Our dealers sell to smallholders and grounds crews who cut long grass and weeds along fences and ditches.
We need a petrol string trimmer (line-head brush cutter) that one person carries on a shoulder harness.

1. Cutting: a swath of at least 380 mm with standard 2.4 mm nylon line. The line must not grow longer than the engine can swing. The user lengthens it without tools.
2. Engine: under 40 cc, at least 0.9 kW at about 7,500 rpm, and running with the machine tilted 45 degrees to either side.
3. Size: at most 7.5 kg dry, and at most 2.05 m long without the loose line.
4. Fuel: at least 0.6 litres.
5. Harness: the machine must balance on it, with the tank full or empty.
6. Hands: at least 250 mm apart. Each grip must stand a forward pull of 100 N at its middle.
7. Control: a chance touch must not open the throttle. Full throttle takes at most 25 N. The line stands still at idle.
8. Starting: by hand, without a battery, with a pull of at most 850 mm.
9. Safety: stones are kept from the user, sparks from dry grass, and hands from the hot exhaust.
10. Spares: it must take the line heads that we already stock. They have a male M10 x 1.5 left-hand thread, 13 mm long, and must change in the field with one pocket tool.
11. Volume and price: 40,000 a year, for the middle of the market. Cost matters, but the machine must be repairable.
12. Maker: a works for small metal and plastic parts. It has no unscrewing moulds, and assembly is by hand.

The designer's answer:

## What the line asks of the engine

The line sets the power. Two 2.4 mm lines, 217 mm long from the spindle's axis, at 5,530 rpm (579 rad/s), take about 1.2 × 0.0024 × 579³ × 0.217⁴ / 4 = 0.31 kW in air alone, at a drag coefficient of 1. The rest of the 0.9 kW is for grass. This drag grows with the cube of the speed and the fourth power of the length, so both must be held.

Load cases:
- **Drive:** 0.9 kW at 7,500 rpm is 1.15 N·m. I size the drive for 1.6 N·m.
- **Piston:** I assume a gas peak of 30 bar, so 1,134 mm² × 3 MPa = 3.4 kN.
- **Harness:** 6.5 kg and 0.56 kg of fuel weigh 70 N.
- **Grips:** 100 N each.
- **Knocks:** 50 N sideways at the head or on the guard's edge.
- **Overspeed:** 11,000 rpm without load.

## Engine behind, head in front

The engine sits at the rear of a straight tube. A shaft runs through the tube to a bevel gearhead.

| Choice | Taken | Alternative, and why it loses |
|---|---|---|
| Engine | Two-stroke | A four-stroke burns cleaner, but needs valve gear and an oil system that works at a tilt |
| Drive | Bevel pair, 14:19 | A flexible shaft in a curved tube has no reduction. At 7,500 rpm the line's drag is 1.357³ = 2.5 times as great, 0.77 kW, and little is left for grass |
| Shaft support | Five bushes, spans of about 250 mm | With four, the spans are 297 mm and the shaft whirls near 11,050 rpm, at the overspeed |
| Tube | 26 x 1.5 | 22 x 1.5 bends 43 mm under 50 N at the head, 0.97 m from the handlebar; 26 x 1.5 bends 25 mm |
| Line knife | Guard's right end, 217 mm from the spindle | At the long left end, 300 mm out, the drag is 3.7 times as great, 1.1 kW |
| Line feed | By hand, engine stopped | Tap feed saves stops, but its release must work while spinning and take blows |

## A flywheel with four jobs

Bore 38 and stroke 30 give π/4 × 3.8² × 3.0 = 34.0 cc. The cylinder and head are one casting, so there is no head gasket. The crank is pressed together from two halves and a pin, which lets the rod be one piece on a needle cage.

The flywheel gives inertia, blows cooling air with twelve vanes, carries the ignition magnet and holds the clutch pivots. Intake is on the left and exhaust on the right. A 1.5 mm steel shield stands between muffler and cover, with a gusset welded in at each side of its upper bend.

A diaphragm carburettor and a weighted pickup on a slack hose serve the tilted engine. The rope turns its pulley 4.6 times in 750 mm. One pawl swings out to drive the crank, and the turning engine throws it back.

## Still at idle, driven at speed

Two shoes swing out into a 64 mm drum. Their spring is stretched 4.2 mm at 23.4 N/mm, so it holds them in with 98 N. I estimate engagement at 4,250 to 4,400 rpm, against an idle of 2,900.

The 8 mm shaft ends in 5.4 mm squares. At 1.6 N·m their shear stress is 1,600 / (0.208 × 5.4³) = 49 MPa, or 98 MPa if doubled for the notch at their shoulders. Even the shaft steel's soft core yields in shear only at about 200 MPa. Fatigue under the line's knocks is still to be worked out.

The spindle leans 25 degrees from square to the tube, so the head lies flat when the tube slopes by 25 degrees. It has the female M10 left-hand thread, which cutting tightens. A 4 mm rod through the collar locks it. In the head, a spring keeps six teeth engaged by 3.5 mm. Pulling the carrier down 4.5 mm frees it to turn and pay out line.

## Two hands and a blocked trigger

The bars are 19 x 1.5 tube in a clamp with rubber liners. Clamp body and cap stand 2 mm apart, so that the screws squeeze the liners.

The lockout's hook lies in the trigger's path until the palm turns it 6 degrees. The trigger then swings 25 degrees. A button holds it at 7 degrees for starting.

## Pieces for 40,000 a year

| Pieces | Material and process | What it asks of the shape |
|---|---|---|
| Crankcase halves, clutch housing, flywheel, bar clamp | A380, die-cast; seats machined where needed | Draft, stock on seats |
| Cylinder | A380, die-cast, honed, bore plated | Tapered fins, open transfer channels |
| Gear case | A356, gravity die-cast round a sand core | The core forms two bores that meet at a slant |
| Crank halves, rod, pins | 16MnCr5, forged or turned, hardened, ground | Grinding stock |
| Bevel gears | 16MnCr5, metal injection moulded, hardened | Only seats ground |
| Spindle | 42CrMo4, turned, milled, hardened, ground | Grinding stock on the seat |
| Clutch shoes | Sintered steel | One pressing direction |
| Drum, muffler shells, straps | DC01, blanked and formed | Rounded bends |
| Tube, bars | 6061-T6, sawn, drilled; bars bent | Bend radius 40, over two diameters |
| Engine cover, grip shells, starter housing and pulley, line head's housing, spool and knob | PA6-GF30, injection-moulded | Even walls, draft |
| Guard, airbox | PP, injection-moulded | Ribs under the guard's deck |
| Tank | HDPE, blow-moulded | Round corners, thread on the neck |

Without unscrewing moulds, the fuel cap's thread is turned and the head knob's is tapped.

Bearings, seals, needle cages, piston rings, carburettor, ignition, plug, stop switch, rewind spring, hoses and standard screws are bought.

## Order of assembly

1. Press the crank together round the rod. Draw it into the bearings, join the crankcase, then fit the seals.
2. Add piston, cylinder, flywheel, starter cup, ignition and clutch.
3. Fit shield and muffler. Catch the tank with the starter housing, then add carburettor, stop wires, cover and airbox.
4. Screw on the clutch housing with its drum. Push bushes and shaft into the tube and clamp it.
5. Close the hanger round its ring. Add gearhead, line head, guard, handlebar and grips; connect the throttle cable and the wires' other ends before the throttle grip is closed.

## Check against the brief

Two changes asked for below, to the cover and to the nylon pieces' inside corners, are not yet in the model that follows. They hold up the release, and so do the buyer's answer on balance and the sums still open.

| Target | Verdict |
|---|---|
| Swath 380 mm | Met: 434 mm, limited by the knife. A line of that length takes 0.31 kW in air, so the engine can swing it if it gives its 0.9 kW |
| Line lengthened without tools | Met |
| Under 40 cc | Met: 34.0 cc |
| 0.9 kW | To be tested; needs a mean pressure of 2.1 bar |
| Runs at 45 degrees | To be tested |
| 7.5 kg dry | Estimated at 6.5 kg; to be weighed |
| 2.05 m | Met: 1,844 mm from line head to fuel cap |
| 0.6 litres | Met: about 0.75 (112 × 199 × 35 mm mean depth, less corners) |
| Balance | Missed at one setting: the estimated centre of mass moves about 38 mm between full and empty, so a hanger set midway is 19 mm off at either end; see below |
| Hands 250 mm apart | Met: 280 mm between grip middles |
| 100 N per grip | Bar: 100 N × 0.23 m / 335 mm³ = 69 MPa, against 240. Grip shells and clamp to be tested |
| No chance throttle | Met by the lockout |
| 25 N at the trigger | Estimated at 6 to 9 N; to be tested |
| Line still at idle | To be tested |
| Hand start, 850 mm | Pull met: 750 mm. Spark at cranking speed to be tested with the bought module |
| Stones | To be tested; the skirt ends 10 mm below the line |
| Sparks, hot exhaust | Screen, shield and cover fitted; sparks to be tested. Hands missed: the muffler's flange hangs about 13 mm below the cover's edge, and the cover's opening behind the muffler, about 55 mm wide, lets fingers in. The cover must reach below the flange, but stay open under the tail pipe, which it drops over. Steel bars must then be screwed across the opening, since nylon ones would melt beside the pipe. Still to be worked out are the bars' fixing, gaps that stop a finger but not the cooling air, and how the longer wall, which curves inward down there, leaves its mould; then test it for fingers and heat |
| Stocked heads, one tool | Thread and tool met: 16 mm deep, 4 mm rod. Clearance met: the spindle's face stands 2 mm below the collar's rim. With a spindle 3 mm shorter the rim would hang 1 mm below the face, and a wide head with a flat top would rub. Stocked heads to be tested |
| Middle price | Not costed |
| Repairable | Partly: screws and clips open the assemblies, but the pressed crank and the welded muffler are replaced whole |
| 40,000 a year, no unscrewing moulds | Processes suit both; rate to be tested |

Weak spots I accept or must watch:
- **Balance:** the dry centre of mass is estimated at 1,170 mm from the gears. A full tank moves the centre to about 1,208, and midway is 1,189. The ring holds the machine 41 mm above the tube's axis, so at the working slope of 25 degrees the hanger sits 41 × tan 25° = 19 mm further back, at 1,208, which leaves 70 N × 19 mm / 238 mm = 6 N at the handlebar. At 1,148, 60 mm further forward, the head would rise. The sleeve starts at 1,278, so the hanger can still go back 61 mm if these estimates are off; find the final place on the first machine. Question to the buyer: is that balance enough?
- **Heat:** the cover is designed for a cylinder at about 180 °C, but it may reach 190 to 260 °C, and the rear main bearing also runs hot. The cover's gap and cooling air must be worked out again for 260 °C, and a shield added if the nylon would get too hot. Measure both on the first engines.
- **Heat shield:** a crack would let the muffler's heat reach the nylon cover. Without its gussets, engine vibration might excite the shield near 7,100 rpm; that speed must lie a fifth above the overspeed of 11,000 rpm, at 13,200. The gussets cut the length that swings free from 82 mm to about 40, their thin tips counted as free, and the speed grows with the inverse square of that length: 7,100 × (82 / 40)² = 29,800 rpm. This is only estimated, so watch the shield in endurance running.
- **Gearhead:** the spindle bearings have no shim to take up tolerance, and the upper one is open. Add up the tolerances against the gears' backlash of 0.15 mm; if they use it up, a shim must go in. If wear from the teeth harms the upper bearing in endurance running, it must be a sealed one.
- **Wear and fuel:** the filter foam's resistance to fuel, the line's wear at the eyelets and the filter cover's catch need testing.
- **Mouldings:** some nylon pieces have sharp inside corners, and some moulds have steep shut-offs. Round the corners, where cracks would start, and settle the shut-offs' angles with the toolmaker before the moulds are cut. Measure the tank's wall at the first shots.
- **Use:** the machine takes no metal blade.

design.py (build123d, millimetres) builds the pieces and their assembly, and ends with product, the parts list, where each made piece names the folder of its shop programs. Its other words: bodies: what moves as one, the first standing still; joins: how the copies of a body hold; joints: a tree, each at 0 in the pose drawn; after: joints that move first; holds_by: the pair that keeps a setting, or hand, or load; flexible: thin and springy; loops: pins that close a linkage; couples: gears, screws, belts and cables; springs: their two ends; cables: drawn only; order: each copy with the way it comes from, and how far; show: about six seconds of the product at work; stands: false if it is held, hung or bolted down; comes_out: pulls right out; along: threaded on before the wire is fixed; tube: a soft hose that may be pinched shut; yearly: how many are made in a year; spec: the ratings, loads, sizes and flows of such a product; turn: leaves its place by turning. Part 1 of 3:

FILE: design.py
"""Petrol brush cutter: a 34 cc two-stroke engine, a straight shaft, a handlebar and a two-line head."""
from functools import cache
from math import acos, atan2, cos, degrees, radians, sin, tan

from build123d import *


# Stations along the tube, from the point where the axes of the bevel gears meet
axis_height = 199
guard_x, clamp_x, hanger_x, sleeve_x, engine_x = 127, 970, 1208, 1278, 1625
tube_d, tube_wall, tube_x, tube_length, tube_seat = 26, 1.5, 32, 1458, 26.1
shaft_d, shaft_x, shaft_length, square, square_length = 8, 15, 1520, 5.4, 19
bush_xs, bush_length, carrier_tube = (270, 520, 770, 1020, 1270), 16, (23.6, 11.6)
sleeve_d, sleeve_length, sleeve_drop, loom_r, loom_angle = 42, 144, 3, 17.5, 240

# Engine; heights from the crankshaft, lengths from the cylinder's axis
bore, stroke, rod_length, deck, gasket, squeeze = 38, 30, 58, 34, 0.5, 0.1
web_d, web_in, web_out, journal_d, taper, taper_z, hub_z, nut_z, crank_end = 56, 5.5, 13.5, 12, 1 / 5, 39, 37.5, 54.5, 64.5
crank_pin_d, pin_hole, web_neck, web_shoulder, key_w, key_z, key_floor = 12, 11.95, 10.5, -2, 3, 47, 3.5
keyway_top = key_floor + key_w + 0.3
big_end, small_end, eye_w, wrist_d, wrist_length = 16, 13, 10.6, 10, 31
piston_d, plating, crown, skirt, ring_zs, ring_gaps, ring_root, peg_r = 37.92, 0.02, 20, 15, (11, 15), (45, 135), 34.4, 14.4
land_d, land_z = 37.7, 9.5  # the ring lands run hotter than the skirt
ring_w, peg_d = 1.5, 1.2  # each peg stands in the middle of its groove's floor
chamber_z, end_float, bearing_seat, seal_z, plate_z, plate_top, relief_z = 15, 0.2, 31.98, 26, 33, 36, 18
bearing_z = chamber_z + 10 + end_float / 2
case_screws, case_seat = [(x, y) for x in (-33, 33) for y in (-19, 19)], 31
case_dowels = [(-34.5, 0), (34.5, 0)]
dowel_slot, case_slot_depth, housing_slot_depth = (4.6, 4), 7.5, 6  # the second dowel of each pair enters a slot
cylinder_screws = [(x, y) for x in (-25, 25) for y in (-23, 23)]
foot_top, squish, dome_z, dome_r, plug_tilt, plug_seat = 41, 93.7, 86.6, 16.6, 35, 25
port_face, intake_z, exhaust_z, port_screws, pulse = 34, 54, 68, [(-15.5, 0), (15.5, 0)], (8, -9.5)
fan_d, fan_rim, fan_top = 148, 69, 46
duct_z, lead_hole = 48, (46, 73)
inlet_bars = (-6, 6, 174, 186, 238, 254, 286, 302)  # angles of the bars that keep fingers out of the fan
housing_screws = [(x, y) for x in (-39, 39) for y in (-39, 39)]
ear_screws, ear_top, housing_dowels = [(-64, 39), (64, 39)], 77, [(-60, -42), (60, -42)]
cover_screws, cover_seat, cover_edge, cover_skirt = [(-44, 56), (44, 56)], 64.25, 48, 33
rear_screw, rear_seat, rear_face = (-20, 56), 44.9, 48.5  # the cover's third screw
module_screws, module_z, air_gap, spark_advance = [(-19, 60), (19, 60)], 53, 0.35, 28
module_ribs, module_rib_top = [(-31.5, 58), (31.5, 58)], 46
starter_screws = [(x, y) for x in (-46, 46) for y in (-28, 9)]
flywheel_d, flywheel_z, flywheel_top = 92, 51, 63
shoe_pivot, shoe_bolt_d, shoe_z, shoe_h, shoe_web, shoe_swing, shoe_hook = 21, 9, 66, 8, 3, 2.5, 19
drum_d, drum_t, drum_rim, drum_top, hub_bearing, hub_end = 64, 1.5, 65.5, 82, 90, 108
housing_block, cone_end, nose_z, nose_end, nose_d, tube_stop, nose_ear = 87, 158, 175, 195, 32, 135, 22.5
boss_z, ring_groove, tube_screw_z, tube_screw_seat = 86.5, 1.3, 169.5, 21.3
muffler_size, muffler_depth, muffler_t, muffler_rise, baffle_t = (52, 60), 19, 1, -13, 0.8
pipe_d, pipe_length, pipe_at = 11, 36, (-3, 8.8)
shield_w, shield_t, shield_foot, shield_legs = 62, 1.5, -30, [(60, 90), (29.5, 65), (25, 0)]  # a straight, then a bend
spacer_length, carb_length, throttle_y, cable_y, choke_y, choke_rest, choke_hub, hose_y, hose_xs = 24, 32, -67, -76.5, -86, 15, 12, -73, (-14, -7)
airbox_z = port_face + 3 * gasket + spacer_length + carb_length
airbox_centre, airbox_plate, airbox_rim, filter_z, lid_edge, lid_face, barb_ys = (12.5, 1), 1.2, 136, 126, 100, 143, (-30, 8)
tank_mid, tank_front, tank_rear, tank_wall, tank_top, tank_pegs, pad_z = -59, -29.5, 88, 2.5, -46, (-27, 27), 31
neck_y, neck_tilt, neck_length, neck_d = -104, 35, 33, 28
neck_pitch, thread_depth, thread_play, cap_skirt, cap_seal = 4, 1.5, 0.3, 14, 1.6
cap_bore = neck_d + 2 * thread_play
hose_top, hose_drop, hose_slack, hose_slope = 39, 114.5, 88, 3.5
post_z, pulley_z, rope_z, rope_y, starter_back, guide_end = 72.5, 78, 84, 27, 97, 66
pawl_pivot, pawl_peg, pawl_lean, pawl_swing, cup_rim, rope_pull, rope_turn = (14, 0), (3.2, 3), 30, -20, 77, 750, 1650

# Handlebar
bar_d, bar_wall, bar_z, bar_r, bar_in_grip, grip_bolt = 19, 1.5, 32, 40, 40, 24
right_bar, right_lean = [(48, 72), (85, 0)], 17  # a straight, then a bend
left_bar, left_lean = [(72, 45), (58, 45), (88, 0)], 24
clamp_size, liner_d, clamp_gap = (41, 56), 31, 1  # body and cap each stop short of the axis, so that the screws squeeze the liners
bar_screws, cap_screws = [(x, y) for x in (-14.5, 14.5) for y in (-19, 19)], [(0, -21), (0, 21)]
grip_half, grip_wall, head_seat, nut_seat, left_screws = 17, 2.2, 13, 12, [(56, 0), (92, 0)]
trigger_at, trigger_swing, lockout_at, lockout_swing, lever_spring = (130, 20), 25, (96, -9), -6, 13
trigger_pivot, lockout_pivot, trigger_stop, stop_angle, stop_d = 10.5, 7.5, (11, 0), 60, 5
hook_end, latch_angle, latch_travel, latch_boss, latch_floor, latch_spring = 46, 7, 3, 7.2, 9.5, 6.5
strap_w, strap_t, strap_gap, strap_screw, eye_z, ring_r, ring_wire = 18, 2, 0.25, 22, 41, 26, 5

# Cutting end; heights along the spindle from the gears' apex
head_tilt, head_turn = 25, -44
gear_module, pinion_teeth, wheel_teeth, backlash = 1.5, 14, 19, 0.15
pinion_seat, wheel_seat, case_foot, spindle_d, spindle_end, flats = 14, -11, -29, 15, -41, 7.5
barrel_d, barrel_end, pinch_screws = 34, 72, [(65, -17.5), (65, 17.5)]
locator_x, grease_z = 44, 5  # the locating screw and the grease plug
pinion_ring, lock_z, lock_r = pinion_seat + 16, -35.5, 7.5
collar_screws = [(24.5 * cos(radians(a)), 24.5 * sin(radians(a))) for a in (-60, 60, 180)]
head_d, head_top, head_rim, line_z, hex_af, arbor_step, arbor_end, knob_foot, feed_lift = 122, -43, -77, -69, 17, -73.5, -91, -92, 4.5
guard_arch, guard_top, guard_fall, guard_wall, guard_draft, guard_foot = 700, 30, 3, 3, 6, line_z - 10  # the skirt is deepened to below the line, or stones would pass under it
guard_end, guard_end_angle = (188, 134), -37  # the skirt's right end, which is flat
saddle_x, saddle_size, rib_w, rib_h, rib_fan = 118, (25, 66), 2.3, 12, [(-31.5, -14), (-11, -5), (11, 5), (31.5, 14)]  # each rib's place on the saddle, and its angle
knife_w, knife_t, knife_legs, knife_screws, knife_x = 40, 1.5, [(34, 68), (18, 0)], [(-10, 10), (10, 10)], 32

# Coil springs: outside diameter, wire, active coils, free length
clutch_coil, lever_coil, head_coil, head_spring = (9.5, 1.8, 10, 33.8), (7, 0.6, 5, 19), (22, 1.6, 3.5, 38), 26
latch_coil = (5.6, 0.4, 4, 9)

PITCH = {4: 0.7, 5: 0.8, 6: 1, 8: 1.25, 10: 1.5}
CUT, KEEP = Mode.SUBTRACT, Mode.INTERSECT
HERE, FLIP = Location(), Rot(180, 0, 0)
ALONG = Plane.YZ.location  # z runs to the rear
LEFT = Plane.XZ.location  # z runs to the left
RIGHT = LEFT * Rot(0, 180, 0)


# Sketches and features

def rect(w, h, r=0, at=(0, 0)):
    with BuildSketch() as s, Locations(at):
        RectangleRounded(w, h, r) if r else Rectangle(w, h)
    return s.sketch


def disc(d, at=(0, 0)):
    with BuildSketch() as s, Locations(at):
        Circle(d / 2)
    return s.sketch


def slot(length, w, at=(0, 0)):
    with BuildSketch() as s, Locations(at):
        SlotOverall(length, w)
    return s.sketch


def hexagon(af):
    with BuildSketch() as s:
        RegularPolygon(af / 2, 6, major_radius=False)
    return s.sketch


def outline(points, r=0):
    with BuildSketch() as s:
        Polygon(*points, align=None)
        if r:
            fillet(s.vertices(), r)
    return s.sketch


def arcs(*edges):
    """A face inside edges of two points (lines) or three (arcs)."""
    with BuildSketch() as s:
        with BuildLine():
            for points in edges:
                Line(*points) if len(points) == 2 else ThreePointArc(*points)
        make_face()
    return s.sketch


def inset(sketch, t):
    with BuildSketch() as s:
        add(sketch)
        if t:
            offset(amount=-t, kind=Kind.INTERSECTION)
    return s.sketch


def rounded(sketch, r):
    with BuildSketch() as s:
        add(sketch)
        fillet(s.vertices(), r)
    return s.sketch


def turn(point, angle, about=(0, 0)):
    a = radians(angle)
    return about[0] + point[0] * cos(a) - point[1] * sin(a), about[1] + point[0] * sin(a) + point[1] * cos(a)


def around(count, first=0):
    return [Rot(0, 0, first + 360 * k / count) for k in range(count)]


def put(solids, at=((0, 0),), on=HERE, mode=Mode.ADD):
    add([on * (a if isinstance(a, Location) else Pos(*a)) * s for a in at for s in solids], mode=mode)


def pad(sketch, z0, z1, draft=0, edge=0, both=False, **where):
    """Extrudes a sketch from z0 to z1, narrowing by the draft, its far edge rounded; both: to the other side of z0 as well."""
    solids, up = [], Vector(0, 0, abs(z1 - z0))
    for face in sketch.faces():
        s = Solid.extrude(face, up)
        s = s.draft([f for f in s.faces() if abs(f.normal_at().Z) < 0.5], Plane.XY, draft) if draft else s
        s = s.fillet(edge, s.faces().sort_by(Axis.Z)[-1].edges()) if edge else s
        solids += [Pos(0, 0, z0) * h for h in ([s, s.mirror()] if both else [s if z1 > z0 else s.mirror()])]
    put(solids, **where)


def post(d, z0, z1, draft=0, **where):
    """A round boss of diameter d at z0, narrowing by the draft."""
    h, base = abs(z1 - z0), Plane((0, 0, z0), x_dir=(1, 0, 0), z_dir=(0, 0, z1 - z0))
    put([Solid.make_cone(d / 2, d / 2 - h * tan(radians(draft)), h, base) if draft else Solid.make_cylinder(d / 2, h, base)], **where)


def hole(d, z0, z1, draft=0, **where):
    post(d, z0, z1, draft, mode=CUT, **where)


def turned(points, r=0, **where):
    """Revolves a profile of (radius, z)."""
    put([Solid.revolve(Plane.XZ * outline(points, r).face(), 360, Axis.Z)], **where)


def tapped(d, z0, z1, **where):
    """A blind thread from z0 to z1, with the tap drill's run-on and point."""
    way, r, end = (1 if z1 > z0 else -1), (d - PITCH[d]) / 2, 2 * PITCH[d]
    turned([(0, z0), (d / 2, z0), (d / 2, z1), (r, z1), (r, z1 + way * end), (0, z1 + way * (end + 0.6 * r))], mode=CUT, **where)


def ring(outer, inner, length):
    with BuildPart() as p:
        post(outer, 0, length)
        hole(inner, 0, length)
    return p.part


def folds(legs, t):
    """Where each leg of a bent strip starts; the inner radius is 1.5 thicknesses."""
    starts = [HERE]
    for straight, angle in legs[:-1]:
        starts.append(starts[-1] * Pos(0, straight, 2.5 * t) * Rot(angle, 0, 0) * Pos(0, 0, -2.5 * t))
    return starts


def folded(legs, t, width, on=HERE):
    """A strip that runs along y and bends upward."""
    for at, (straight, angle) in zip(folds(legs, t), legs):
        pad(rect(width, straight, 0, (0, straight / 2)), 0, t, on=on * at)
        if angle:
            put([Solid.revolve(Plane.XZ * rect(width, t, 0, (0, t / 2)).face(), angle, Axis((0, 0, 2.5 * t), (1, 0, 0)))], on=on * at * Pos(0, straight))


# Crankcase and cylinder

def crankcase_core(machined):
    """What both halves share, from the joint face outward. The crankcase is sealed with liquid gasket"""
    stock = 0 if machined else 0.4
    post(68, plate_z, -stock, 1)
    pad(rect(60, 21, 1.5, (0, deck - 9.5)), plate_z, -stock, 1)
    pad(rect(16, 11.5, 5.7, (-2.25, 0)), plate_z, -stock, 1, at=[Pos(x, y) * Rot(0, 0, degrees(atan2(y, x))) for x, y in case_screws])
    post(10, plate_z, -stock, 1, at=case_dowels)
    hole(59.4, -1, chamber_z, 2)
    pad(rect(41, 20, 1, (0, 34)), -1, 14, 1.5, mode=CUT)
    pad(rect(4.4, 5.5, 2), -1, 13, 1.5, at=[(-25.2, 28.5), (25.2, 28.5)], mode=CUT)
    pad(rect(27, 23, 2, (0, 32.8)), 13, 24.5, 1.5, mode=CUT)  # feeds the transfer channel
    relief = (disc(60) + rect(52, 26, 0, (0, 13))) - disc(39) - rect(32, 30, 0, (0, 15)) - rect(3, 40, 0, (0, -20))
    pad(relief - [disc(12, a) for a in case_screws], plate_top + 0.5, relief_z, 1.5, mode=CUT)
    pad(rect(27, 22, 2, (0, 18)) - disc(29), plate_top + 0.5, 29, 2, mode=CUT)
    if machined:
        pad(rect(66, 6, 0, (0, deck + 3)), -1, 32, mode=CUT)
        hole(bearing_seat, chamber_z - 1, bearing_z)  # seat of a 6201 with C3 play, N7
        hole(22, bearing_z, plate_top)  # seat of a 12 x 22 x 7 lip seal
        tapped(5, deck, deck - 11, at=[(x, -z) for z, x in cylinder_screws if z > 0], on=Rot(-90, 0, 0))
        hole(4, 0, 6, at=case_dowels)
    else:
        hole(31.5, chamber_z - 1, bearing_z - 0.3, 1)
        hole(21.5, bearing_z - 1, plate_top, 1)


def make_front_crankcase(machined=True):
    pegs, rim = [(x, tank_mid) for x in tank_pegs], fan_rim + (0 if machined else 0.4)
    duct, duct_room = (arch_section(bulge_arch, t, 40, foot) for t, foot in ((3.5, 38), (6.5, 30)))
    with BuildPart() as p:
        post(fan_d, plate_z, rim, 1)
        hole(fan_d - 7, rim, plate_top, 1.5)
        pad(rect(170, 40, 0, (0, fan_top + 20)), rim, plate_top, 1, mode=CUT)  # the cooling air leaves upward
        pad(duct, plate_z, plate_top, 1)  # an arch that fills the cover, so that the air's only way is the window
        pad(duct - duct_room + [rect(6, 9, 0, (x, 44)) for x in (-57, 57)] - disc(fan_d - 5), plate_z, duct_z, 1)
        pad(rect(68, 62, 4, (0, 75)) - rect(51, 50, 6, (0, 42)), plate_top, plate_z, 1, mode=CUT)  # the window to the fins
        hole(12, plate_z, plate_top, at=[lead_hole])
        post(12, plate_z, rim, 1, at=housing_screws + ear_screws)
        pad(outline([(37.7, 37.8), (62.5, 9.3), (72, 11), (71.4, 14.4), (63.9, 13), (40.3, 40.2)]), plate_z, fan_rim - 1, 1)  # the tongue of the fan's scroll
        pad(rect(14, 3.5, 0, (65, 0)), plate_z, plate_top + 5, 1, at=[Rot(0, 0, a) for a in (225, 315)])
        pad(rect(3.5, 12), plate_z, fan_rim - 9, 1, at=[(-41.5, 47.5), (41.5, 47.5)])
        post(12, plate_z, cover_seat, 1, at=cover_screws)
        post(11, plate_z, module_z, 1, at=module_screws)
        pad(rect(20, 3.5), plate_z, module_rib_top, 1, at=module_ribs)  # tie the module's posts to the cover's, or the module shakes on its plate
        post(24, plate_z, pad_z + 10.5, 1.5, at=pegs)
        hole(19, pad_z, pad_z + 8, 1.5, at=pegs)
        pad(rect(7, 3.5, 0, (fan_d / 2 - 1, 0)), plate_z, fan_rim - 6, 1, at=[Rot(0, 0, a) for a in (-10, 10, 170, 190)])
        post(11, plate_z, rim, 1, at=housing_dowels)
        hole(6.5, plate_z, fan_rim - 10, 1.5, at=housing_dowels)
        crankcase_core(machined)
        inlets = [(disc(80) - disc(52)) & outline([(0, 0), turn((70, 0), a), turn((70, 0), b)]) for a, b in ((160, 200), (222, 318), (-20, 20))]
        for inlet in inlets:  # with the pockets round the bearing, these lead air to the fan's eye
            pad(inlet - rect(3, 100) - [Rot(0, 0, a) * rect(20, 2, 0, (33, 0)) for a in inlet_bars], plate_top + 0.5, relief_z, 1.5, mode=CUT)
        for spots, top in ((housing_screws + ear_screws, rim), (cover_screws, cover_seat), (module_screws, module_z)):
            tapped(5, top, top - 13, at=spots) if machined else hole(3.8, top, top - 13, 1, at=spots)
        hole(6.5, plate_z, 50, 2, at=housing_screws + ear_screws + cover_screws)
        hole(9.2, plate_top, case_seat, 1, at=case_screws)
        for end in (-1, plate_top):
            hole(5.5, end, plate_top / 2, at=case_screws) if machined else hole(5.2, end, plate_top / 2, 0.6, at=case_screws)
        if machined:
            hole(4, fan_rim, fan_rim - 6, at=housing_dowels)
            pad(slot(*dowel_slot, case_dowels[1]), 0, case_slot_depth, mode=CUT)
    return p.part


def make_rear_crankcase(machined=True):
    with BuildPart() as p:
        pad(rect(106, 76, 7), plate_z, plate_top, 1)
        post(11, plate_z, 25, 1, at=starter_screws)
        pad(rect(18, 34, 8, (0, -9)), plate_z, plate_top, 1, at=[rear_screw])
        post(12, plate_z, rear_seat, 1, at=[rear_screw])
        crankcase_core(machined)
        hole(5, plate_z, rear_seat, at=[rear_screw]) if machined else hole(4, rear_seat, plate_z, 1, at=[rear_screw])
        hole(5, 25, plate_top, at=starter_screws) if machined else hole(4, plate_top, 25, 1, at=starter_screws)
        tapped(5, 0, 11, at=case_screws) if machined else hole(3.8, -1, 11, 1, at=case_screws)
        hole(6.5, plate_top, 17, 2, at=case_screws)
    return p.part


PLUG = Pos(0, 0, dome_z) * Rot(plug_tilt, 0, 0)
transfers = outline([(-24, 9.5), (-24, -6), (-14, -13), (14, -13), (24, -6), (24, 9.5), (14, 2.5), (-14, 2.5)], 2)  # aimed 35 degrees toward the intake's wall


def cylinder_room(machined):
    with BuildPart() as p:
        post(bore + 2 * plating, deck - 1, squish) if machined else post(bore - 0.5, deck - 1, squish - 0.3, 0.5)
        put([Pos(0, 0, dome_z) * Solid.make_sphere(dome_r, angle1=20)])
        pad(transfers, deck - 1, 69, 1)  # open transfer channels
        pad(rect(3.5, 5, 1, (pulse[0], -17.2)), deck - 1, intake_z + pulse[1] + 2, 1)  # leads the pulses past the piston's skirt
    return p.part


def make_cylinder(machined=True):
    """The bore is left wide by its plating. The cover hides it"""
    foot, stock = deck + gasket, 0 if machined else 0.4
    with BuildPart() as p:
        pad(rect(62, foot_top - foot + 1.2, 0, (0, (foot + foot_top) / 2 - 0.3)), 0, 29.5, 0.7, both=True, on=LEFT)
        post(46, foot + 1, 96)
        put([Pos(0, 0, dome_z) * Solid.make_sphere(dome_r + 4, angle1=20)])
        pad(rect(55, 37, 1, (0, 56.5)), 0, 12, 2, both=True, on=LEFT)
        for z in range(47, 104, 7):
            pad(rect(62, 3, 0, (0, z)), 0, 33, 1, both=True, on=LEFT)
        with BuildPart():  # plug boss
            pad(rect(22, 20, 9.9, (0, 102.6)), 0, 20.5, 1, on=LEFT)
            pad(rect(14, 4.5, 0, (0, 101.5)), 0, 23.5, 1, on=LEFT)  # backs the low side of the seat
            pad(rect(60, 60), plug_seat + 0.2, 50, on=PLUG, mode=CUT)
        pad(disc(18) + rect(24, 14.5), 0, port_face, 0.6, at=[(0, intake_z)], on=LEFT)
        post(9, 0, port_face, 1, at=[pulse], on=LEFT * Pos(0, intake_z))
        pad(rect(28, 17, 6, (0, exhaust_z)), 0, port_face, 1, on=RIGHT)
        for side in (LEFT * Pos(0, intake_z), RIGHT * Pos(0, exhaust_z)):
            pad(rect(10, 14.5, 1), 0, port_face, 0.6, at=port_screws, on=side)
            tapped(5, port_face, port_face - 12.5, at=port_screws, on=side) if machined else hole(3.8, port_face, port_face - 12, 1, at=port_screws, on=side)
        hole(13, port_face, 0, 1, at=[(0, intake_z)], on=LEFT)
        pad(rect(20, 10, 4, (0, exhaust_z)), port_face, 0, 1, on=RIGHT, mode=CUT)
        add(cylinder_room(machined), mode=CUT)
        if machined:
            pad(rect(70, 70), foot, foot - 2, mode=CUT)
            hole(5.5, foot, foot_top, at=cylinder_screws)
            hole(9, foot_top - 0.5, 110, at=cylinder_screws)  # the way for screw and key
            hole(3, port_face, 15, at=[pulse], on=LEFT * Pos(0, intake_z))  # pulses for the fuel pump
            hole(14, 10, plug_seat, on=PLUG)  # M14 x 1.25
            hole(24, plug_seat, plug_seat + 20, on=PLUG)
    return p.part


def make_base_gasket():
    """A soft shim, laid in liquid gasket"""
    with BuildPart() as p:
        pad(rect(62, 58, 5), 0, gasket)
        pad(disc(bore + 2) + transfers, 0, gasket, mode=CUT)
        hole(5.5, 0, gasket, at=cylinder_screws)
    return p.part


# Crank, rod and piston

def cone_at(z, stock=0):
    """Radius and height of a point on the 1:5 taper that carries the flywheel and the starter cup."""
    return journal_d / 2 + 0.005 + stock - (z - taper_z) * taper / 2, z

def crank_profile(grind=0):
    r = journal_d / 2 + 0.005 + grind
    return [(0, web_in), (web_d / 2, web_in), (web_d / 2, web_out), (8, web_out), (8, chamber_z), (r, chamber_z), cone_at(taper_z, grind),
            cone_at(nut_z - 1.5, grind), (4, nut_z - 0.5), (4, crank_end - 0.8), (3.2, crank_end), (0, crank_end)]


def make_crank_half():
    with BuildPart() as p:
        turned(crank_profile())
        turned([(0, crank_end), (0.9, crank_end), (0, crank_end - 1.6)], mode=CUT)  # centre hole
        hole(pin_hole, web_in, web_out, at=[(0, stroke / 2)])
        pad(rect(40, 40, 2), web_in, web_out, at=[(s * (web_neck + 20), web_shoulder + 20) for s in (-1, 1)], mode=CUT)  # leaves the counterweight
        pad(rect(40, 10, 0, (0, stroke / 2 + web_neck + 5)), web_in, web_out, mode=CUT)
        pad(rect(key_w, 10, key_w / 2 - 0.01, (0, -key_z)), key_floor, 6, on=Rot(-90, 0, 0), mode=CUT)  # for a DIN 6885 key
    return p.part

def pin_profile(d, length, inner=0):
    r, h = d / 2, length / 2
    return [(inner / 2, -h), (r - 0.4, -h), (r, 0.4 - h), (r, h - 0.4), (r - 0.4, h), (inner / 2, h)]


def make_crank_pin():
    with BuildPart() as p:
        turned(pin_profile(crank_pin_d, 2 * web_out))
    return p.part


def make_piston_pin():
    with BuildPart() as p:
        turned(pin_profile(wrist_d - 0.02, wrist_length, 6))
    return p.part


def make_rod(machined=True):
    stock = 0 if machined else 0.3
    with BuildPart() as p:
        pad(disc(big_end + 8), 0, eye_w / 2 + stock, 6, both=True)
        pad(disc(small_end + 7, (0, rod_length)), 0, eye_w / 2 + stock, 6, both=True)
        pad(outline([(-6, 8), (6, 8), (4.5, rod_length - 7), (-4.5, rod_length - 7)]), 0, 2.5, 7, 1, both=True)
        if machined:
            hole(big_end, -6, 6)
            hole(small_end, -6, 6, at=[(0, rod_length)])
    return p.part


PEGS = [Pos(0, 0, z + ring_w / 2) * Rot(0, 0, a) * ALONG for z, a in zip(ring_zs, ring_gaps)]  # keep the rings' gaps away from the ports


def make_piston(machined=True):
    with BuildPart() as p:
        post(piston_d, -skirt, crown) if machined else post(piston_d + 1.7, -skirt, crown + 0.5, 0.7)
        pad(disc(34.4), -skirt, 7, 1, mode=CUT)
        hole(29, 6, crown - 4, 2)
        pad((rect(14, 16, 1, (13.5, 0)) - rect(6.6, 4, 1, (6.5, 0))) & disc(36), crown - 3, -7.7, 0.6, at=around(2))  # pin bosses, with oil slots
        hole(wrist_d, -20, 20, on=ALONG) if machined else hole(wrist_d - 1.2, 21, 12, 1, on=ALONG, at=[HERE, FLIP])
        if machined:
            pad(disc(40) - disc(land_d), land_z, crown, mode=CUT)
            for z in ring_zs:
                pad(disc(40) - disc(ring_root), z, z + ring_w, mode=CUT)
            hole(peg_d, peg_r - 2, piston_d / 2 + 1, at=PEGS)
            hole(wrist_d + 1.2, wrist_length / 2 + 0.1, wrist_length / 2 + 1.1, on=ALONG, at=[HERE, FLIP])
    return p.part


def keyed_bore(machined):
    turned([(0, hub_z), *(cone_at(z, 0 if machined else -0.35) for z in (hub_z, nut_z)), (0, nut_z)], mode=CUT)
    if machined:
        pad(rect(key_w, keyway_top, 0, (0, keyway_top / 2)), hub_z, nut_z, mode=CUT)


SPARK = Rot(0, 0, -spark_advance)  # the magnet passes the module before top dead centre


def make_magnet():
    with BuildPart() as p:
        pad(outline([(-11, 39.5), (11, 39.5), (8, 47), (-8, 47)]), flywheel_z + 1.5, flywheel_top, on=SPARK)  # a dovetail
        post(flywheel_d, flywheel_z, flywheel_top, 0.6, mode=KEEP)
    return p.part


def make_flywheel(machined=True):
    pivots = [(-shoe_pivot, 0), (shoe_pivot, 0)]
    with BuildPart() as p:
        post(flywheel_d, flywheel_z, flywheel_top, 0.6)
        pad(disc(78, (0, 2)) - rect(27, 10, 2, (0, 42.5)), flywheel_top, nut_z, 3, on=SPARK, mode=CUT)  # off centre, to balance the magnet
        post(25, flywheel_z, hub_z, 2)
        pad(rect(19, 2.4, 0, (35.5, 0)), flywheel_z, hub_z, 1.5, at=around(12, 15))  # fan vanes
        post(14, flywheel_z, shoe_z, 2, at=pivots)
        add(make_magnet(), mode=CUT)
        keyed_bore(machined)
        hole(6, flywheel_z, shoe_z, at=pivots) if machined else hole(4.8, shoe_z, flywheel_z, 1, at=pivots)
    return p.part


# Clutch

def shoe_outline():
    """At rest. The lining lies on the drum once the shoe has swung out."""
    lining = disc(drum_d, turn((-shoe_pivot, 0), shoe_swing, (shoe_pivot, 0))) & outline([(0, 0), (36, 36), (-36, 36)])
    arm = (disc(59) & (rect(70, 30, 0, (0, 23.5)) + rect(20, 20, 0, (25, 10)))) + lining
    return rounded(arm - (disc(42) & rect(50, 2 * shoe_hook)) + disc(17, (shoe_pivot, 0)), 0.6)


hook_recess = rect(10.5, 12, 2, (0, shoe_hook))


def make_shoe():
    with BuildPart() as p:
        pad(shoe_outline() - hook_recess, 0, shoe_h)
        pad((shoe_outline() & hook_recess) + rect(4.9, 4, 1, (0, shoe_hook)), (shoe_h - shoe_web) / 2, (shoe_h + shoe_web) / 2)  # a web that the spring's hook goes round
        hole(shoe_bolt_d + 0.25, 0, shoe_h, at=[(shoe_pivot, 0)])
        hole(2.2, 0, shoe_h, at=[(0, shoe_hook + 1.1)])
    return p.part


def make_shoe_bolt():
    with BuildPart() as p:
        turned([(0, -10), (3, -10), (3, 0), (shoe_bolt_d / 2, 0), (shoe_bolt_d / 2, shoe_h + 0.4), (0, shoe_h + 0.4)])
        pad(hexagon(13), shoe_h + 0.4, shoe_h + 3.9)
    return p.part


def make_clutch_spring():
    return ring(clutch_coil[0], clutch_coil[0] - 2 * clutch_coil[1], 2 * shoe_hook)


def drum_form(t, rim=drum_rim):
    with BuildPart() as p:
        pad(disc(drum_d + 2 * t), rim, drum_top - drum_t + t, edge=3.5 + t)
    return p.part


def make_drum():
    with BuildPart() as p:
        add(drum_form(drum_t))
        add(drum_form(0), mode=CUT)
        hole(14, drum_rim, drum_top)
    return p.part


def hub_profile(grind=0):
    r = journal_d / 2 + 0.005 + grind
    return [(0, drum_top - drum_t), (6.95, drum_top - drum_t), (6.95, drum_top), (12, drum_top), (12, drum_top + 3), (8.5, drum_top + 3), (8.5, hub_bearing),
            (r, hub_bearing), (r, hub_end - 0.5), (journal_d / 2 - 0.5, hub_end), (0, hub_end)]


def make_drum_hub():
    with BuildPart() as p:
        turned(hub_profile())
        pad(disc(13) - disc(11.5), hub_bearing + 10, hub_bearing + 11.1, mode=CUT)  # for a DIN 471 circlip
        turned([(0, drum_top - drum_t), (4, drum_top - drum_t), (4, 93), (0, 95.4)], mode=CUT)
        pad(rect(square + 0.1, square + 0.1), 93, hub_end, mode=CUT)
    return p.part


def housing_cone(t):
    with BuildPart() as p:
        with BuildSketch(Plane.XY.offset(housing_block - 3)):
            RectangleRounded(86 - 2 * t, 86 - 2 * t, 17 + 2 * t)
        with BuildSketch(Plane.XY.offset(cone_end - t)):
            RectangleRounded(55 - 2 * t, 55 - 2 * t, 25 - t)
        loft()
    return p.part


TUBE_SCREW = Pos(0, 0, tube_screw_z) * Rot(90, 0, 0)


def make_clutch_housing(machined=True):
    foot = fan_rim - (0 if machined else 0.4)
    with BuildPart() as p:
        pad(disc(fan_d - 1) & rect(150, 130, 0, (0, fan_top + 1 - 65)), foot, ear_top, 3, 2.5)
        pad(rect(94, 94, 8), foot, housing_block, 1.5, 1.5)
        add(housing_cone(0))
        turned([(0, 150), (26, 150), (25.8, 162), (24.6, 162.5), (24.5, 166.5), (21.9, 167), (21.7, nose_z - 1), (20.8, nose_z), (0, nose_z)])
        post(nose_d + 0.2, nose_z, nose_end, 0.5)
        post(13, foot, ear_top, 3, at=ear_screws + housing_dowels)
        pad(disc(fan_d - 8) & (rect(24, 60, 0, (59, 0)) + rect(24, 60, 0, (-59, 0)) + rect(84, 24, 0, (0, -59))), foot, fan_rim + 5, 3, mode=CUT)
        hole(5.8, ear_top, foot, 1, at=ear_screws)
        pad(rect(87, 87, 29), foot, housing_block - 3, 2, mode=CUT)
        add(housing_cone(3), mode=CUT)
        hole(46.2, cone_end - 4, cone_end + 6, 2)
        post(40, nose_z - 2, boss_z, 0.7)
        hole(11, housing_block, 120, -1.5, at=housing_screws)
        hole(5.8, housing_block, foot, 0.5, at=housing_screws)
        pad(rect(36, 2.6, 0, (0, 35)), 115, 103.5, 1, at=[Rot(0, 0, a) for a in (-90, 0, 90)])  # lips behind the vents
        pad(rect(4.6, 13, 1, (0, 42)), 135, housing_block + 9, 1, mode=CUT, at=[(x, 0) for x in (-15, -5, 5, 15)])  # vents
        pad(rect(13, 4.6, 1, (42, 0)), 135, housing_block + 9, 1, mode=CUT, at=[Rot(0, 0, a) * Pos(0, y) for a in (0, 180) for y in (-8, 8)])
        pad(rect(40, 3), nose_end, nose_z + 0.5, 1, mode=CUT)
        hole(29, hub_bearing, tube_stop - 3, 1.5)
        hole(20, tube_stop - 3, tube_stop + 1)
        if machined:
            hole(4, fan_rim, ear_top, at=housing_dowels)  # centre the drum on the crank
            pad(slot(*dowel_slot, housing_dowels[1]), fan_rim, fan_rim + housing_slot_depth, mode=CUT)
            hole(bearing_seat, boss_z, hub_bearing + 10)  # seat of a 6201, N7
            hole(33.7, hub_bearing - ring_groove, hub_bearing)  # for a DIN 472 circlip
            hole(tube_seat, tube_stop, nose_end)
            hole(10, tube_screw_seat, 30, on=TUBE_SCREW)
            hole(5, 10, tube_screw_seat, on=TUBE_SCREW)
        else:
            hole(31.5, boss_z, hub_bearing + 9.7, 1)
            hole(tube_d - 0.3, nose_end, tube_stop + 0.3, 0.5)
    return p.part


def make_tube_clamp():
    ears = [(-nose_ear, 0), (nose_ear, 0)]
    with BuildPart() as p:
        post(nose_d + 10, -10, 10, on=LEFT)
        pad(rect(60, 19, 1), 1, 22, 1.5, mode=KEEP)
        pad(rect(2 * nose_ear + 12, 12, 5.9), 1, 9, 2)
        hole(nose_d, -10, 10, on=LEFT)
        hole(10.5, 22, 9, 1, at=ears)
        hole(5.7, 9, 1, 1, at=ears)
    return p.part


# Engine cover, muffler and intake

hood_arch = [((80, 29), 168), ((11, 5), 134), ((-53, 26), 153)]  # centre and radius of each arc
bulge_arch = [((135, 37), 200), ((0, 56), 68), ((-135, 37), 200)]
plug_opening = rect(28, 54, 13.5, (0, -41))  # passes a plug socket of 26 once the surround is pulled out


def arch_section(arch, t, corner, foot):
    with BuildSketch() as s:
        add(rect(220, 150, 0, (0, foot + 75)))
        for centre, r in arch:
            add(disc(2 * (r - t), centre), mode=KEEP)
        fillet([v for v in s.vertices() if v.Y > 50], corner - t)
    return s.sketch


def hood(t, arch=hood_arch, front=-48.5, rear=48.5, corner=14, edge=7, fall=6):
    """The cover's outer body, or the one t inside it."""
    with BuildPart() as p:
        with BuildSketch(Plane(Rot(0, fall, 0) * ALONG)):
            add(arch_section(arch, t, corner, 5 if fall else 42))
        extrude(amount=90, both=True)
        pad(rect(rear - front - 2 * t, 260, 0, ((front + rear) / 2, 0)), 0, 160, 1, mode=KEEP)
        if edge:
            fillet([e for f in p.faces().filter_by(GeomType.PLANE) if abs(f.normal_at().X) > 0.9 for e in f.edges() if e.geom_type != GeomType.LINE], edge - t)
    return p.part


def cover_body(t):
    with BuildPart() as p:
        add(hood(t))
        add(hood(t, bulge_arch, -67.85, 0, 40, 9, 0))
    return p.part


def cover_cutouts():
    """What is open below the cover's lower edge: the crankcase, the carburettor and the way out for air and exhaust."""
    with BuildPart() as p:
        pad(rect(200, 200, 0, (0, -22)), 0, cover_edge, 2)
        pad(rect(200, 300), 0, cover_skirt)
        pad(rect(54, 40, 3, (0, -85)), cover_edge - 1, 84, 3)
        pad(rect(20, 58, 3, (48, 46)), cover_edge - 1, 100, 3)
        pad(rect(20, 30, 3, (48, 69)), cover_skirt - 1, 70, 3)
    return p.part


def make_engine_cover():
    with BuildPart() as p:
        add(cover_body(0))
        add(cover_body(2.5), mode=CUT)
        pad(rect(11, 14, 0, (0, -1)), -cover_seat - 1.5, -cover_seat, at=cover_screws, on=ALONG)
        post(15.5, -cover_seat - 1.5, -fan_rim, 3, at=cover_screws, on=ALONG)
        hole(5.5, -fan_rim, -cover_seat, at=cover_screws, on=ALONG)
        pad(rect(13, 14, 0, (0, -1)), rear_seat, rear_seat + 1.5, at=[rear_screw], on=ALONG)
        post(13, rear_seat + 1.5, rear_face, 3, at=[rear_screw], on=ALONG)
        hole(5.5, rear_seat, rear_face, at=[rear_screw], on=ALONG)
        add(cover_cutouts(), mode=CUT)
        pad(rect(6, 24, 2.5, (0, 46)), 150, 118, 1, mode=CUT, at=[(x, 0) for x in range(-24, 25, 12)])  # vents
        pad(plug_opening, 150, 95, 1, mode=CUT)
    return p.part


def make_plug_surround():
    with BuildPart() as p:
        for outer, inner, lap in ((-2, 0, 2.5), (-1, 3, 0), (2.5, 4, 0.6)):  # flange, neck and lip
            with BuildPart():
                add(hood(outer, edge=0))
                pad(inset(plug_opening, -lap), 150, 85, 1, mode=KEEP)
                add(hood(inner, edge=0), mode=CUT)
        pad(inset(plug_opening, 2.5), 150, 85, 1, mode=CUT)
    return p.part


muffler_flange = rect(muffler_size[0] + 11, muffler_size[1] + 11, 17.5)


def muffler_form(t):
    """The outside of a shell, or its inside at t = muffler_t, from the flange's face."""
    w, h = muffler_size
    with BuildPart() as p:
        pad(rect(w - 2 * t, h - 2 * t, 12 - t), 0, muffler_depth - t, edge=4.5 - t)
        pad(rect(w + 40, h + 40), -5, muffler_t - t)
        fillet([e for e in p.edges().filter_by_position(Axis.Z, muffler_t - t - 0.01, muffler_t - t + 0.01) if e.center().length < h * 0.7], 2 + t)
    return p.part


def make_muffler_shell(outer):
    w, h = muffler_size
    with BuildPart() as p:
        add(muffler_form(0))
        add(muffler_form(muffler_t), mode=CUT)
        pad(muffler_flange, 0, muffler_depth, mode=KEEP)
        hole(5.5, 10, muffler_depth, at=port_screws, on=Pos(0, -muffler_rise))
        if outer:
            hole(pipe_d, -w, -w / 4, at=[pipe_at], on=ALONG)
        else:
            pad(rect(20, 10, 4, (0, -muffler_rise)), 10, muffler_depth, mode=CUT)
    return p.part


def make_muffler_baffle():
    """Parts the two chambers; its holes lie away from the port."""
    with BuildPart() as p:
        pad(muffler_flange, 0, baffle_t)
        hole(8.3, 0, baffle_t, at=port_screws, on=Pos(0, -muffler_rise))
        hole(4, 0, baffle_t, at=[(x, y) for x in (-6, 2, 10, 18) for y in (-22, -14)])
    return p.part


muffler_spacer = 2 * (muffler_depth - muffler_t) + baffle_t


def make_muffler_spacer():
    return ring(8, 6, muffler_spacer)


def make_tail_pipe():
    return ring(pipe_d, pipe_d - 2, pipe_length)


def make_exhaust_gasket():
    with BuildPart() as p:
        pad(rect(46, 22, 5), 0, gasket)
        pad(rect(19.4, 10, 4), 0, gasket, mode=CUT)
        hole(5.5, 0, gasket, at=port_screws)
    return p.part


def make_heat_shield():
    """The right wall of the cooling duct, bent over the muffler to shade the cover."""
    with BuildPart() as p:
        folded(shield_legs, shield_t, shield_w, on=Pos(0, shield_foot))
        pad(outline([(-5, 1.2), (32.5, 1.2), (32.5, 32)]), shield_w / 2 - shield_t, shield_w / 2, at=[(0, 0, 0), (0, 0, shield_t - shield_w)], on=ALONG)  # gussets, or the engine's vibration would excite the lip
        pad(rect(20, 10, 4), 0, shield_t, mode=CUT)
        hole(5.5, 0, shield_t, at=port_screws)
    return p.part


intake_flange = rect(44, 25, 8, (0, -2.5))


def intake_holes(z0, z1, draft=0):
    hole(13, z1, z0, draft)
    hole(5.5 + draft, z1, z0, draft, at=port_screws)
    hole(3 + draft, z1, z0, draft, at=[pulse])


def make_intake_gasket():
    with BuildPart() as p:
        pad(intake_flange, 0, gasket + squeeze)
        intake_holes(0, gasket + squeeze)
    return p.part


def make_intake_spacer():
    with BuildPart() as p:
        pad(intake_flange, 0, spacer_length, 1)
        pad(rect(62, 66, 4, (0, 17)), 0, 2.5, 1)  # the left wall of the cooling duct
        intake_holes(0, spacer_length, 0.6)
    return p.part


def make_airbox():
    with BuildPart() as p:
        pad(rect(71.6, 86, 5, airbox_centre), airbox_rim, airbox_z, 1)
        pad(rect(74.8, 89.1, 5.5, airbox_centre), airbox_rim, airbox_rim - 2.5, 1)  # the cover's barbs catch behind this lip
        pad(rect(67.6, 82, 3, airbox_centre), airbox_rim, airbox_z + 2.5, 1, mode=CUT)
        pad(rect(12, 2.2), airbox_z + 1, filter_z, 0.6, at=[(airbox_centre[0] + x, y) for x in (-28, 28) for y in (-24, 26)])
        hole(13, airbox_z, airbox_z + 3)
        hole(8, airbox_z, airbox_z + 3, at=port_screws)  # for steel sleeves, which bear the screws' force
    return p.part


def make_airbox_plate():
    """Bears on the sleeves and holds the airbox's floor"""
    with BuildPart() as p:
        pad(rect(40.5, 24, 5) - disc(13) - [disc(5.5, a) for a in port_screws], 0, airbox_plate)
    return p.part


def make_air_filter():
    """Larger than the airbox, so that no air passes its edge"""
    with BuildPart() as p:
        pad(rect(71, 85.5, 4.5, airbox_centre), 0, 8)
    return p.part


def lid_body(t):
    with BuildPart() as p:
        pad(rect(81 - 2 * t, 95.4 - 2 * t, 7 - t, airbox_centre), lid_edge - 18, lid_face - t, 1, 4 - t)
    return p.part


lid_trim = rect(110, 120, 0, airbox_centre) - rect(80, 30, 0, (30, 59))  # leaves a hood over the carburettor
BARBS = [Pos(*airbox_centre) * Rot(0, 0, a) * Pos(0, s * y) for a, s in ((0, 1), (180, -1)) for y in barb_ys]


def lid_windows():
    """The air comes in here, over the barbs, whose backs slope so that the cover pulls off."""
    with BuildPart() as p:
        pad(rect(8, 14, 1, (38.5, 0)), lid_face, airbox_rim - 6, 2, at=BARBS)
        for end in BARBS:
            pad(outline([(33.6, airbox_rim - 5.2), (43.6, airbox_rim + 1.8), (43.6, airbox_rim - 7), (33.6, airbox_rim - 7)]), -8, 8, on=end * LEFT, mode=CUT)
    return p.part


def make_filter_cover():
    with BuildPart() as p:
        add(lid_body(0))
        add(lid_body(2), mode=CUT)
        pad(lid_trim, lid_edge - 19, lid_edge, mode=CUT)
        pad(rect(1.2, 14), lid_face - 1, airbox_rim, 0.6, at=[(airbox_centre[0] + x, airbox_centre[1] + y) for x in (-20, 20) for y in (-38.5, 38.5)])
        pad(rect(1.2, 10), lid_face - 1, filter_z + 8, 0.6, at=[(airbox_centre[0] + x, y) for x in (-15, 15) for y in (-20, 20)])
        for end in BARBS:
            pad(outline([(38.5, airbox_rim - 1), (36.6, airbox_rim - 1), (36.6, airbox_rim - 3.7), (38.5, airbox_rim - 8)]), -5, 5, on=end * LEFT)
        add(lid_windows(), mode=CUT)
    return p.part


def make_choke_lever():
    with BuildPart() as p:
        pad(rect(8, 50, 1, (0, -27)), 0, 5, 2)
        pad(rect(13, 24, 3, (0, -58)), 0, 5, 2, 1)
        post(11, 0, choke_hub, 1)
        pad(disc(5.3) & rect(6, 3.8), choke_hub, 0, 0.55, mode=CUT)
    return p.part


# Tank

NECK = Pos(tank_rear, neck_y, tank_mid) * Rot(0, 90 - neck_tilt, 0)
GROMMET = Pos(sum(hose_xs) / 2, hose_y, tank_top)


def tank_body(t):
    plan = rect(tank_rear - tank_front - 2 * t, 204 - 2 * t, 16 - t, ((tank_rear + tank_front) / 2, -26))
    with BuildPart() as p:
        pad(plan, tank_mid, -100, 3)
        pad(disc(2 * (360 - t), (-15, 269)), -60, 120, on=ALONG, mode=KEEP)
        fillet(p.faces().filter_by(GeomType.CYLINDER).sort_by(SortBy.AREA)[-1].edges(), 8 - t)
        pad(plan, tank_mid, tank_top - t, 3, 6 - t)
        hole(2 * (9 + t), -60, 120, at=[(y, tank_top + 6) for y in (-48, 0, 48)], on=ALONG)  # beads stiffen the top
        pegs = [(y, tank_mid) for y in tank_pegs]
        for wall, length in ((tank_front, -7.5), (tank_rear, 7)):
            way = 1 if length > 0 else -1
            pad(disc(14.4 - 2 * t), wall - 4 * way, wall + length - t * way, 1.5, 4 - t, at=pegs, on=ALONG)
            post(20 - t, wall - (t + 1.5) * way, wall + (1.3 - t / 2) * way, 45, at=pegs, on=ALONG)
        pad(disc(neck_d - 2 * t), neck_length + t, t - 17, edge=13 - t, on=NECK)
        fillet(p.edges(Select.NEW), 1 + t)
    return p.part


def filler_thread(play, z, turns):
    """The coarse ridge on the neck, from z below the rim, or with play its groove in the cap."""
    root, crest, top = neck_d / 2 - 0.2, neck_d / 2 + thread_depth + play, 0.4 + play / 2
    low = top + (crest - root) * tan(radians(30))
    section = Plane.XZ * outline([(root, -low), (crest, -top), (crest, top), (root, low)]).face()
    half = Solid.sweep(section, Wire(Edge.make_helix(neck_pitch, neck_pitch / 2, crest)), is_frenet=True)
    return [Pos(0, 0, z + k * neck_pitch / 2) * Rot(0, 0, 180 * k + 360 * z / neck_pitch) * half for k in range(round(2 * turns))]


def tank_outside():
    with BuildPart() as p:
        add(tank_body(0))
        put(filler_thread(0, -11.5, 2), on=NECK * Pos(0, 0, neck_length))
    return p.part


def make_tank():
    with BuildPart() as p:
        add(tank_outside())
        add(tank_body(tank_wall), mode=CUT)
        hole(16, -4, 1, on=GROMMET)
    return p.part


def make_tank_pad():
    with BuildPart() as p:
        post(19, 0, 8, 1.5)
        hole(14.1, 0, 6, 1.5)
    return p.part


def make_cap_gasket():
    return ring(cap_bore + 0.4, 20, 2)


def make_fuel_cap(machined=True):
    """Heights from the neck's rim. Its thread is turned, for want of an unscrewing core"""
    top = cap_seal + 3
    with BuildPart() as p:
        pad(disc(37), -cap_skirt, top, 1, 1.5)
        pad(hexagon(35.6), -cap_skirt, top, 1, mode=KEEP)
        hole(cap_bore, -cap_skirt, cap_seal) if machined else hole(cap_bore - 0.2, -cap_skirt, cap_seal, 1)
        hole(5, cap_seal, top)
        if machined:
            hole(cap_bore + 3.2, cap_seal - 6, cap_seal - 2)  # the thread's relief
            put(filler_thread(thread_play, -16.5, 3.5), mode=CUT)
    return p.part



def make_starter_cup(machined=True):
    with BuildPart() as p:
        post(58, cup_rim, nut_z - 3, 1)
        hole(52.4, cup_rim, nut_z, 1.2)
        pad(outline([(23, 0), (27.6, 0), (25.2, 11)]), nut_z - 1, cup_rim - 0.5, 0.7, at=around(4, 38))  # the pawl drives their steep faces; their ramps throw it back
        post(24, nut_z - 3, hub_z, 2)
        keyed_bore(machined)
    return p.part


GUIDE = Pos(0, rope_y, rope_z) * Rot(0, -90, 0)
starter_legs = rect(40, 24, 2, (0, -42)) + rect(80, 27, 12, (0, tank_mid - 0.5))


def starter_room():
    with BuildPart() as p:
        pad(disc(74), plate_top, starter_back, 1.5, 1)
        pad(rect(46, 20, 0, (0, -37)), plate_top, starter_back, 1)
    return p.part

def make_starter_housing():
    back, pegs = starter_back + 2.5, [(x, tank_mid) for x in tank_pegs]
    with BuildPart() as p:
        pad(rect(106, 80, 7), plate_top, plate_top + 3, 1)
        pad(disc(79), plate_top, back, 1.5, 3)
        post(17, 10, guide_end, 1, on=GUIDE)
        add(starter_room(), mode=CUT)
        pad(starter_legs, starter_back, back)
        pad(rect(3, 22, 0, (0, -42)), starter_back, tank_rear + 1, 1, at=[(-18, 0), (18, 0)])
        pad(rect(34, 2.5, 0, (0, tank_mid)), starter_back, tank_rear + 1, 1)
        post(24, starter_back, tank_rear + 1, 1, at=pegs)
        hole(19, tank_rear + 1, starter_back, 1.5, at=pegs)
        post(63, starter_back, 91, 1)  # holds the rewind spring
        hole(58, 91, starter_back, 1)
        pad(rect(6, 1.4, 0, (30, 0)), 91, starter_back, 1, mode=CUT)
        post(13, starter_back, post_z, 0.5)
        post(8, post_z, post_z - 1.7)
        hole(3.9, post_z - 1.7, post_z + 14)
        post(15, back, back + 7, 1)
        pad(rect(28, 2.2, 0, (20, 0)), back, back + 7, 1, at=around(8, 22.5))  # carry the pawl's side force on the post
        hole(8, back + 7, post_z + 16, 1)
        hole(10, guide_end, 12, 1, on=GUIDE)
        hole(5.5, plate_top, plate_top + 3, at=starter_screws)
    return p.part

def make_pulley():
    z = pulley_z
    with BuildPart() as p:
        turned([(8, z), (33.5, z), (33.5, z + 1.8), (22.5, z + 2.2), (22.5, z + 9.8), (33.5, z + 10.2), (33.5, z + 12), (20, z + 12), (19.8, z + 2.2), (8, z + 2.2)])
        post(18, z, starter_back - 0.2, 0.5)
        post(18, z, post_z + 0.2, 1)
        post(10.5, z, z + 8, 1, at=[pawl_pivot])
        pad(rect(12, 1.6, 0, (14.5, 0)), z + 2, z + 12, 0.6, at=around(4, 45))  # keep the rewind spring's coils in their plane
        post(3, z, post_z + 0.5, 1, at=[turn((-3.5, 16), pawl_lean, pawl_pivot)])  # the pawl's stop
        hole(13.4, starter_back, post_z, 0.5)
        hole(6.3, z, z + 8, at=[pawl_pivot])
        pad(rect(5, 1.4, 0, (7.5, 0)), starter_back, 91, 1, mode=CUT)  # the spring's hook
        hole(4, -24, -18, at=[(0, rope_z)], on=ALONG)  # the rope's knot
    return p.part


def make_pawl():
    """Swung out, it stands square to the radius of its pivot, and its nose fills the corner between a tooth and the cup's wall."""
    arm = Rot(0, 0, pawl_lean) * outline([(-2, 0), (4, 0), (2.5, 22.5), (0, 24.2), (-2, 20.7)])
    with BuildPart() as p:
        pad(disc(9) + disc(5, pawl_peg) + arm, 5, 0, 1)
        post(6, 5, 12)
        hole(2.5, 12, 3, 1)
        post(3, 0, -2, at=[pawl_peg])
    return p.part


drag_angle = degrees(atan2(pawl_peg[1], pawl_pivot[0] + pawl_peg[0]))


def make_drag_plate():
    """Its friction on the post holds the pawl's peg back, so that the pawl swings out. It is light, so that it stops with the pulley."""
    with BuildPart() as p:
        pad(disc(17) + rect(21, 11, 1.5, (10.5, 0)), 0, 1)
        hole(8.3, 0, 1)
        pad(rect(10, 3.2, 1, (20, 0)), 0, 1, mode=CUT)
    return p.part


def make_starter_handle():
    with BuildPart() as p:
        pad(rect(66, 16, 7.5), 58, 45, 2, 3)
        pad(rect(20, 14.5, 7), 49, 0, 1)
        post(9.5, 0, -5, 1.5)
        pad(rect(61.5, 11.5, 5.5), 58, 47.5, 2, mode=CUT)
        pad(rect(15.5, 10, 4.8), 48, 2.5, 1, mode=CUT)
        hole(4, -5, 2.5)
    return p.part


# Tube, hanger and handlebar

TUBE_HOLES = Pos(0, 0, locator_x - tube_x) * Rot(-90, 0, 0), Pos(0, 0, engine_x - tube_screw_z - tube_x) * Rot(90, 0, 0)  # a locating screw at each end


def make_tube():
    with BuildPart() as p:
        add(ring(tube_d, tube_d - 2 * tube_wall, tube_length))
        for at in TUBE_HOLES:
            hole(5.2, 0, tube_d, on=at)
    return p.part


def make_drive_shaft():
    with BuildPart() as p:
        post(shaft_d, square_length, shaft_length - square_length)
        pad(rect(square, square), 0, shaft_length)
    return p.part


def make_bush_carrier():
    return ring(*carrier_tube, bush_length)


sleeve_section = disc(sleeve_d, turn((sleeve_drop, 0), loom_angle)) - disc(tube_d - 0.8) - Rot(0, 0, loom_angle) * rect(12, 7, 3, (loom_r - 2.5, 0))


def make_sleeve():
    with BuildPart() as p:
        pad(sleeve_section, 0, sleeve_length)
    return p.part


def strap_form(t):
    """What lies under a strap's inner face, or under its outer one at t = strap_t."""
    with BuildSketch() as s:
        Circle(tube_d / 2 + t)
        add(rect(160, 30, 0, (0, strap_gap + t - 15)))
        fillet([v for v in s.vertices() if abs(v.X) < tube_d], 4 - t)
    return s.sketch


def make_strap(reach):
    """Half a clip round the tube. The guard's has only its ears; the hanger's has a hook, and two hooks that face each other close round the ring."""
    with BuildPart() as p:
        pad(strap_form(strap_t) - strap_form(0), -strap_w, strap_w, on=LEFT)
        pad(rect(reach + strap_screw + 7, strap_w, 6, ((reach - strap_screw - 7) / 2, 0)), 0, tube_d, mode=KEEP)
        hole(5.5, 0, 6, at=[(-strap_screw, 0), (strap_screw, 0)])
        if reach > eye_z:
            pad(rect(ring_wire + 1.5, strap_w, ring_wire / 2 + 0.7, (eye_z, (strap_w - ring_wire - 1.5) / 2)), 0, 6, mode=CUT)
    return p.part


def make_hanger_half():
    return make_strap(eye_z + 8)


def make_guard_strap():
    return make_strap(strap_screw + 7)


def make_liner():
    half = clamp_size[0] / 2
    with BuildPart() as p:
        turned([(tube_d / 2 - 0.3, -half - 3), (18.5, -half - 3), (18.5, -half), (liner_d / 2, -half), (liner_d / 2, half), (18.5, half), (18.5, half + 3), (tube_d / 2 - 0.3, half + 3)], on=ALONG)
        pad(rect(60, 60), clamp_gap, 20, mode=KEEP)
    return p.part


def make_clamp_cap():
    with BuildPart() as p:
        pad(rect(*clamp_size, 5), clamp_gap, 20, 1.5, 3)
        hole(liner_d, -25, 25, on=ALONG)
        pad(rect(10, 48, 2, (12, 0)), 0, 17, 2, at=around(2), mode=CUT)
        hole(9.8, 20, 9, 1.5, at=cap_screws)
        hole(5.7, 9, 0, 1, at=cap_screws)
    return p.part


def make_clamp_body(machined=True):
    top = bar_z - 1
    with BuildPart() as p:
        pad(rect(*clamp_size, 5), clamp_gap, top, 0.7)
        hole(liner_d, -25, 25, on=ALONG)
        hole(bar_d, -30, 30, at=[(0, bar_z)], on=LEFT)
        pad(rect(13, 50, 2, (11, 0)), 0, 20.5, 1.5, at=around(2), mode=CUT)
        pad(rect(5.5, 25, 2, (14.7, 0)), top, 23.5, 3, at=around(2), mode=CUT)
        hole(5, top, 20, at=bar_screws) if machined else hole(4, top, 20, 1, at=bar_screws)
        tapped(5, clamp_gap, 13, at=cap_screws) if machined else hole(3.9, clamp_gap, 14, 1, at=cap_screws)
    return p.part


def make_clamp_top():
    with BuildPart() as p:
        pad(rect(clamp_size[0] - 0.7, clamp_size[1] - 0.7, 5), 1, 16, 1.5)
        pad(disc(bar_d + 11) + rect(50, 18) - disc(bar_d), -30, 30, on=LEFT, mode=KEEP)
        hole(9.6, 16, 9, 1.5, at=bar_screws)
        hole(5.7, 9, 1, 1, at=bar_screws)
    return p.part
